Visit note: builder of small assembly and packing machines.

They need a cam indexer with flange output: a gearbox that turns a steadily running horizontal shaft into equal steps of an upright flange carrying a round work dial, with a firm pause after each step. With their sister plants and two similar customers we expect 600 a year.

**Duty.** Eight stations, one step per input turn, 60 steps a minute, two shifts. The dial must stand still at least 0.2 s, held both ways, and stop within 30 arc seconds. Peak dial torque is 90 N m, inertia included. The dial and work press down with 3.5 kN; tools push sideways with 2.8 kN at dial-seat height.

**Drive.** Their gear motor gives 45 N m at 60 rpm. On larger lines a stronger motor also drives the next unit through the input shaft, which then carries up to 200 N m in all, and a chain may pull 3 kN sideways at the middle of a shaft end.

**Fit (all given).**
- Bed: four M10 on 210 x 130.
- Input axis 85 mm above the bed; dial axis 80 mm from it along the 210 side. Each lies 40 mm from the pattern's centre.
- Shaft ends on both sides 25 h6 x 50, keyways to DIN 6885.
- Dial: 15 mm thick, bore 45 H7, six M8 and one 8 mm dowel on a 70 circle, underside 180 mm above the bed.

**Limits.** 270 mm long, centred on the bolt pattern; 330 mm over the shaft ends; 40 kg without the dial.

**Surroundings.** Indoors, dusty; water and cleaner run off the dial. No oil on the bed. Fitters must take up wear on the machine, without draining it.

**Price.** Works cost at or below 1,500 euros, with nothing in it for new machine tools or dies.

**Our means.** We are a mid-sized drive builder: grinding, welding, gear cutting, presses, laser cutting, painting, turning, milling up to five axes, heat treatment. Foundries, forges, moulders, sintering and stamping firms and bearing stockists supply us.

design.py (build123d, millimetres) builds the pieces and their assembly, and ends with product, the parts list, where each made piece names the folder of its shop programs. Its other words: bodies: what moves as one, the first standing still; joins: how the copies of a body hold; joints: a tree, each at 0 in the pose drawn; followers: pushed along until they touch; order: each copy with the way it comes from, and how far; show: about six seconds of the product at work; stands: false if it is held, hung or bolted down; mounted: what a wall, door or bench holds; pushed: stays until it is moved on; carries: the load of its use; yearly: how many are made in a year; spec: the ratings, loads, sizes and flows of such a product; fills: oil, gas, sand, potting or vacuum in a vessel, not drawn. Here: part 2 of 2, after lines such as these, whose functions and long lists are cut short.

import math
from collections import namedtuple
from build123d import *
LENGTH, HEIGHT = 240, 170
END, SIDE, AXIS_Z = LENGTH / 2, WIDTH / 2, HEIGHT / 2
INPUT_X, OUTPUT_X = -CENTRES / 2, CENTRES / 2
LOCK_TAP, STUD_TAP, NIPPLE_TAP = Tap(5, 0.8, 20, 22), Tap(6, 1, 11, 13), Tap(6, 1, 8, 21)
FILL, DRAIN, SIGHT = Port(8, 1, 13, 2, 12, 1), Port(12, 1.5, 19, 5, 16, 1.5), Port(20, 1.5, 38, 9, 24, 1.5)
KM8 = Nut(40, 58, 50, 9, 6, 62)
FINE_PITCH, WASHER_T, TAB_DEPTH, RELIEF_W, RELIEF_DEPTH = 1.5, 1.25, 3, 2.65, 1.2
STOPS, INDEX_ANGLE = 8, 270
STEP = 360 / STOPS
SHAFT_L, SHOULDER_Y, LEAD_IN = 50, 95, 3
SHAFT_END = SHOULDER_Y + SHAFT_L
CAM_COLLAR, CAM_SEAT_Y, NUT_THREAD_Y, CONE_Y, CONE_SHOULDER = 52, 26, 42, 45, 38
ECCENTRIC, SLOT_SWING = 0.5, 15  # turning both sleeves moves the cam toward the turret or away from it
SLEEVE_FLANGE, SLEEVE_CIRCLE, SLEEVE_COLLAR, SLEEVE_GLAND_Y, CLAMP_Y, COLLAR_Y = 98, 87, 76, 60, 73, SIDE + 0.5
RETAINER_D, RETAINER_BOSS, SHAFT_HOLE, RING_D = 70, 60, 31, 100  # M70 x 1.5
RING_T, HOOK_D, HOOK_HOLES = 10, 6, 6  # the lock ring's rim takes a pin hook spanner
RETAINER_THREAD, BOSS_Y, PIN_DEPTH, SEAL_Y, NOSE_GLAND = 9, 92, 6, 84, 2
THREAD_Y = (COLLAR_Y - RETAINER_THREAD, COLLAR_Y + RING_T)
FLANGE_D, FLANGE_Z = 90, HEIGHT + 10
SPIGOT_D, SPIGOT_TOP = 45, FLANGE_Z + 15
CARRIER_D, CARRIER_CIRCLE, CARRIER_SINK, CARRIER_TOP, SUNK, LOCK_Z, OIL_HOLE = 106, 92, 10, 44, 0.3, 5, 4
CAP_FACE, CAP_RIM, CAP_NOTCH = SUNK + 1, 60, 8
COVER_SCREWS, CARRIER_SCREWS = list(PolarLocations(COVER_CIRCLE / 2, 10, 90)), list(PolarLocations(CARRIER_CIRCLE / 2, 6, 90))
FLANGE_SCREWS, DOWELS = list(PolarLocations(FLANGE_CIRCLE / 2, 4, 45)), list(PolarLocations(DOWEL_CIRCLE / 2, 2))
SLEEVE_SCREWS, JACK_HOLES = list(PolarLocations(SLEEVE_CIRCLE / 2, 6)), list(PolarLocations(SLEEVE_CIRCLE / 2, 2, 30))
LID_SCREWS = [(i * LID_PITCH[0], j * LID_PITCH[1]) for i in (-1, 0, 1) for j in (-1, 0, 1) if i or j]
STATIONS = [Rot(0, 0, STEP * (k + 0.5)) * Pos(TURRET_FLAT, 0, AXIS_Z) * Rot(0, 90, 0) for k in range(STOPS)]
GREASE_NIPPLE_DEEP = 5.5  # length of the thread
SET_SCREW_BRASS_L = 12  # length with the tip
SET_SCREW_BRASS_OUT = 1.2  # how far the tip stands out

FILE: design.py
def copies(name, count):
    return [f"{name}-{k + 1}" for k in range(count)]


def thread(male, d, start, end, pitch=FINE_PITCH, y=0):
    return {"male": male, "d": d, "pitch": pitch, "from": [0, y, start], "to": [0, y, end]}


def made(folder, material, finish, *threads):
    return {"folder": folder, "material": material, "finish": finish, "threads": threads}


def bought(name, material, finish, grams, *threads):
    return {"bought": name, "material": material, "finish": finish, "grams": grams, "threads": threads}


def put(way, travel, *names):
    return {"put": names, "from": list(way), "travel": travel}


def with_ring(name, ring):
    return [{"put": [name]}, {"put": [ring], "in_place": "opened"}]


PAINT, STEEL, RACE = "#bebeb4 paint", "ground steel", "bearing steel 100Cr6"
ABOVE, BELOW, LEFT, RIGHT, SIDES = (0, 0, 1), (0, 0, -1), (-1, 0, 0), (1, 0, 0), {1: (0, -1, 0), 2: (0, 1, 0)}
RADIAL = {k + 1: list(Plane(place).z_dir) for k, place in enumerate(STATIONS)}
FOLLOWER = "needle roller cam follower 22 x 12, plain stud 12 x 16 with dimple and M6 puller thread"
CAP_SCREWS = copies("Cap screw", len(COVER_SCREWS + CARRIER_SCREWS))
CLAMP_SCREWS = {k: copies("Sleeve screw", k * len(SLEEVE_SCREWS))[-len(SLEEVE_SCREWS):] for k in SIDES}

product = {
    "name": "Globoidal cam indexer, size 80, flange output",
    "yearly": 600,
    "pieces": {
        "Housing": made("housing", "cast iron", PAINT),
        "Access cover": made("access_cover", "mild steel S235", PAINT),
        "Gasket": made("gasket", "rubber NBR", "black rubber"),
        "Input shaft": made("input_shaft", "alloy steel 42CrMo4", STEEL, thread(True, KM8.d, CAM_SEAT_Y + RELIEF_W, NUT_THREAD_Y)),
        # No grinder here follows a free-form rib: it is finished from its ground bore, nitrided and polished
        "Cam": made("cam", "nitriding steel 31CrMoV9", "polished steel"),
        "Eccentric sleeve": made("eccentric_sleeve", "cast iron", PAINT, thread(False, RETAINER_D, THREAD_Y[0], COLLAR_Y, y=-ECCENTRIC)),
        "Retainer": made("retainer", "steel C45", PAINT, thread(True, RETAINER_D, *THREAD_Y)),
        "Lock ring": made("lock_ring", "steel C45", PAINT, thread(False, RETAINER_D, 0, RING_T)),
        "Output shaft": made("output_shaft", "alloy steel 42CrMo4", STEEL),
        "Output flange": made("output_flange", "steel C45", STEEL),
        "Output cover": made("output_cover", "cast iron", PAINT),
        "Shim": made("shim", "steel DC01", "bright steel"),
        "Lower carrier": made("lower_carrier", "cast iron", PAINT, thread(False, RETAINER_D, SUNK, SUNK + RETAINER_THREAD)),
        "Blind cap": made("blind_cap", "steel C45", PAINT, thread(True, RETAINER_D, CAP_FACE, CAP_FACE + RETAINER_THREAD)),
        "Small bearing cup": bought("taper roller bearing 30206, 30 x 62 x 17.25", RACE, STEEL, 76),
        "Small bearing cone": bought("taper roller bearing 30206, 30 x 62 x 17.25", RACE, STEEL, 154),
        "Large bearing cup": bought("taper roller bearing 30210, 50 x 90 x 21.75", RACE, STEEL, 178),
        "Large bearing cone": bought("taper roller bearing 30210, 50 x 90 x 21.75", RACE, STEEL, 362),
        "Grease shield": bought("Nilos ring 30210 AV", "steel DC01", "zinc steel", 12),
        "Grease nipple": bought("grease nipple M6, DIN 71412 A, straight", "zinc steel", "zinc steel", 3.1,
                                thread(True, NIPPLE_TAP.d, -GREASE_NIPPLE_DEEP, 0, NIPPLE_TAP.pitch)),
        "Follower stud": bought(FOLLOWER, RACE, STEEL, 30),
        "Follower roller": bought(FOLLOWER, RACE, STEEL, 17),
        "Input seal": bought("rotary shaft seal 30 x 47 x 7, type A, nbr", "rubber", "black rubber", 16),
        "Output seal": bought("rotary shaft seal 50 x 72 x 8, type AS, nbr", "rubber", "black rubber", 37),
        "Large O-ring": {"bought": "ORING 96x2", "material": "rubber NBR"},
        "Carrier O-ring": {"bought": "ORING 76x2", "material": "rubber NBR"},
        "Sleeve O-ring": {"bought": "ORING 71x2", "material": "rubber NBR"},
        "Small O-ring": {"bought": "ORING 58x2", "material": "rubber NBR"},
        "Cam locknut": bought("slotted locknut KM8, M40 x 1.5", "steel C45", "blackened steel", 85, thread(False, KM8.d, 0, KM8.width)),
        "Cam tab washer": bought("tab washer MB8", "steel DC01", "bright steel", 12),
        "Cam key": bought("parallel key DIN6885 A 12 x 8 x 45, steel C45", "steel C45", "bright steel", 32),
        "Dowel": bought("hardened dowel pin 6 m6 x 20, steel, ISO 8734", "hardened steel, 60 HRC", STEEL, 4.4),
        "Cap screw": {"bought": "ISO4762 M5x12"},
        "Access screw": {"bought": "ISO10642 M5x16"},
        "Sleeve screw": {"bought": "ISO4762 M6x16"},
        "Flange screw": {"bought": "ISO4762 M8x25 12.9"},  # tightened to 42 N m, with the faces of flange and shaft degreased
        "Cap set screw": bought("set screw with brass tip M5 x 12, socket 2.5", "steel, 45H", "blackened steel", 1.17,
                                thread(True, LOCK_TAP.d, SET_SCREW_BRASS_OUT, SET_SCREW_BRASS_L, LOCK_TAP.pitch)),
        "Cap set screw tip": bought("set screw with brass tip M5 x 12, socket 2.5", "brass", "brass", 0.09),
        "Stud set screw": bought("cone-point set screw ISO 4027 M6 x 8", "alloy steel 42CrMo4", "blackened steel", 1, thread(True, 6, 0, -5.75, 1)),
        "Fill plug": bought("screw plug DIN908 M8x1, steel, hexagon socket 4", "mild steel S235", "zinc steel", 5, thread(True, FILL.d, -1.5, -8, FILL.pitch)),
        "Breather plug": bought("breather plug M8x1 with sintered filter", "mild steel S235", "zinc steel", 5, thread(True, FILL.d, -1.5, -8, FILL.pitch)),
        "Drain plug": bought("screw plug DIN908 M12x1.5, steel, hexagon socket 6", "mild steel S235", "zinc steel", 13, thread(True, DRAIN.d, -2.25, -12)),
        "Sight glass": bought("oil sight glass M20x1.5, hexagon 24", "brass C360", "brass", 25, thread(True, SIGHT.d, -2.25, -10)),
        "Sight window": bought("oil sight glass M20x1.5, hexagon 24", "glass", "clear", 2),
        "Fill sealing ring": bought("flat sealing ring DIN 7603 8 x 12 x 1, copper, for M8", "copper, annealed", "copper", 0.5),
        "Drain sealing ring": bought("flat sealing ring DIN 7603 12 x 16 x 1.5, copper, for M12", "copper, annealed", "copper", 1.1),
        "Sight sealing ring": bought("flat sealing ring DIN 7603 20 x 24 x 1.5, copper, for M20", "copper, annealed", "copper", 1.8),
    },
    "bodies": {
        "housing": ["Housing-1"],
        "input": ["Input shaft-1", "Cam-1", "Cam key-1", "Cam tab washer-1", "Cam locknut-1", *copies("Small bearing cone", 2)],
        "output": ["Output shaft-1", "Output flange-1", "Large bearing cone-1", "Small bearing cone-3", "Grease shield-1",
                   *copies("Flange screw", len(FLANGE_SCREWS)), *copies("Dowel", len(DOWELS)),
                   *copies("Follower stud", STOPS), *copies("Stud set screw", STOPS)],
        **{f"roller {k}": [f"Follower roller-{k}"] for k in RADIAL},
    },
    "joins": [
        ["Output seal-1", "Output cover-1", "press"],
        *[[f"Small bearing cone-{k}", "Input shaft-1", "press"] for k in SIDES],
        *[[f"Input seal-{k}", f"Retainer-{k}", "press"] for k in SIDES],
        *[[name, "Output shaft-1", "press"]
          for name in ("Large bearing cone-1", "Small bearing cone-3", *copies("Follower stud", STOPS), *copies("Dowel", len(DOWELS)))],
        # Medium-strength locking compound in the threads
        *[[name, "Output shaft-1", "glue"] for name in copies("Stud set screw", STOPS)],
        *[[name, "Housing-1", "glue"] for name in CAP_SCREWS],
    ],
    "joints": [
        {"name": "input", "type": "hinge", "on": "housing", "moves": "input", "at": [INPUT_X, 0, AXIS_Z], "axis": [0, 1, 0]},
        {"name": "output", "type": "hinge", "on": "housing", "moves": "output", "at": [OUTPUT_X, 0, AXIS_Z], "axis": [0, 0, 1]},
        *[{"name": f"roller {k}", "type": "hinge", "on": "output", "moves": f"roller {k}", "axis": RADIAL[k],
           "at": list(STATIONS[k - 1].position + (OUTPUT_X, 0, 0))} for k in RADIAL],
    ],
    # The rib both drives and brakes the turret, and it spins the rollers that it touches
    "followers": [{"joint": "output", "between": [name, "Cam-1"], "pushed": True} for name in copies("Follower roller", STOPS)],
    "order": [
        {"put": ["Housing-1"]},
        {"group": "carrier", "steps": with_ring("Lower carrier-1", "Carrier O-ring-1")},
        put(BELOW, 60, "@carrier"), put(BELOW, 30, *CAP_SCREWS[len(COVER_SCREWS):]),
        {"group": "cap", "steps": with_ring("Blind cap-1", "Small O-ring-3")}, put(BELOW, 40, "@cap"),
        {"group": "output unit", "steps": [
            {"put": ["Output shaft-1"]},
            *[put(way, 25, f"Follower stud-{k}", f"Follower roller-{k}") for k, way in RADIAL.items()],
            put(BELOW, 60, *copies("Stud set screw", STOPS)), put(BELOW, 30, "Small bearing cup-3", "Small bearing cone-3"),
            put(ABOVE, 60, "Grease shield-1"), put(ABOVE, 60, "Large bearing cup-1", "Large bearing cone-1"),
            put(ABOVE, 20, *copies("Dowel", len(DOWELS)))]},
        put(ABOVE, 160, "@output unit"), put(ABOVE, 40, "Shim-1"),
        {"group": "cover", "steps": with_ring("Output cover-1", "Large O-ring-1")},
        put(ABOVE, 80, "@cover"), put(ABOVE, 30, *CAP_SCREWS[:len(COVER_SCREWS)]), put(RIGHT, 60, "Cap set screw-1", "Cap set screw tip-1"),
        put(ABOVE, 50, "Output seal-1"), put(ABOVE, 40, "Output flange-1"), put(ABOVE, 40, *copies("Flange screw", len(FLANGE_SCREWS))),
        put(LEFT, 150, "Cam-1"),
        {"group": "shaft", "steps": [{"put": ["Input shaft-1"]}, put(RIGHT, 20, "Cam key-1")]}, put(SIDES[1], 240, "@shaft"),
        put(SIDES[2], 130, "Cam tab washer-1"), put(SIDES[2], 130, "Cam locknut-1"),  # the tab is bent only once the nut is tight
        *[step for k, way in SIDES.items() for step in (
            put(way, 110, f"Small bearing cup-{k}", f"Small bearing cone-{k}"),
            {"group": f"sleeve {k}", "steps": with_ring(f"Eccentric sleeve-{k}", f"Sleeve O-ring-{k}")},
            put(way, 110, f"@sleeve {k}"), put(way, 40, *CLAMP_SCREWS[k]),
            {"group": f"retainer {k}", "steps": [*with_ring(f"Retainer-{k}", f"Small O-ring-{k}"), put(SIDES[3 - k], 30, f"Input seal-{k}")]},
            put(way, 90, f"@retainer {k}"), put(way, 70, f"Lock ring-{k}"))],
        put(LEFT, 20, "Gasket-1"), put(LEFT, 20, "Access cover-1"), put(LEFT, 30, *copies("Access screw", len(LID_SCREWS))),
        put(RIGHT, 20, "Drain sealing ring-1", "Sight sealing ring-1"), put(RIGHT, 30, "Drain plug-1", "Sight glass-1", "Sight window-1", "Grease nipple-1"),
        put(ABOVE, 20, *copies("Fill sealing ring", 2)), put(ABOVE, 20, "Fill plug-1", "Breather plug-1"),
    ],
    "show": [{"move": {"input": 1440}, "seconds": 6, "steady": True}],
    "stands": False,
    "mounted": ["Housing-1"],
    "carries": [{"on": ["Output flange-1"], "newtons": 4100}],
    "fills": [{"in": "Housing-1", "of": "mineral oil", "litres": 1}, {"in": "Output cover-1", "of": "lithium grease", "litres": 0.03}],
    "spec": {
        "size": [LENGTH, 2 * SHAFT_END, SPIGOT_TOP], "grams": 34000,
        "mates": [["Input shaft-1", "keyed shaft 25"], ["Output flange-1", "PCD 70"], ["Output flange-1", "M8"], ["Housing-1", "M10"]],
        "work": [{"drive": "input", "by": "motor", "out": "output", "travel": STEP, "newtons": 100000, "rated": 45000}],  # the user's 370 W gear motor
        "loads": [{"joint": "input", "newton_metres": 235},  # the shaft's own limit; a dial that can jam takes a 150 N m overload clutch on the flange
                  {"joint": "output", "newton_metres": 100},
                  {"on": "Output flange-1", "newtons": 3200, "way": [1, 0, 0], "at": [OUTPUT_X, 0, FLANGE_Z]},
                  {"on": "Input shaft-1", "newtons": 3400, "way": [0, 0, -1], "at": [INPUT_X, SHAFT_L / 2 - SHAFT_END, AXIS_Z]}],
    },
}
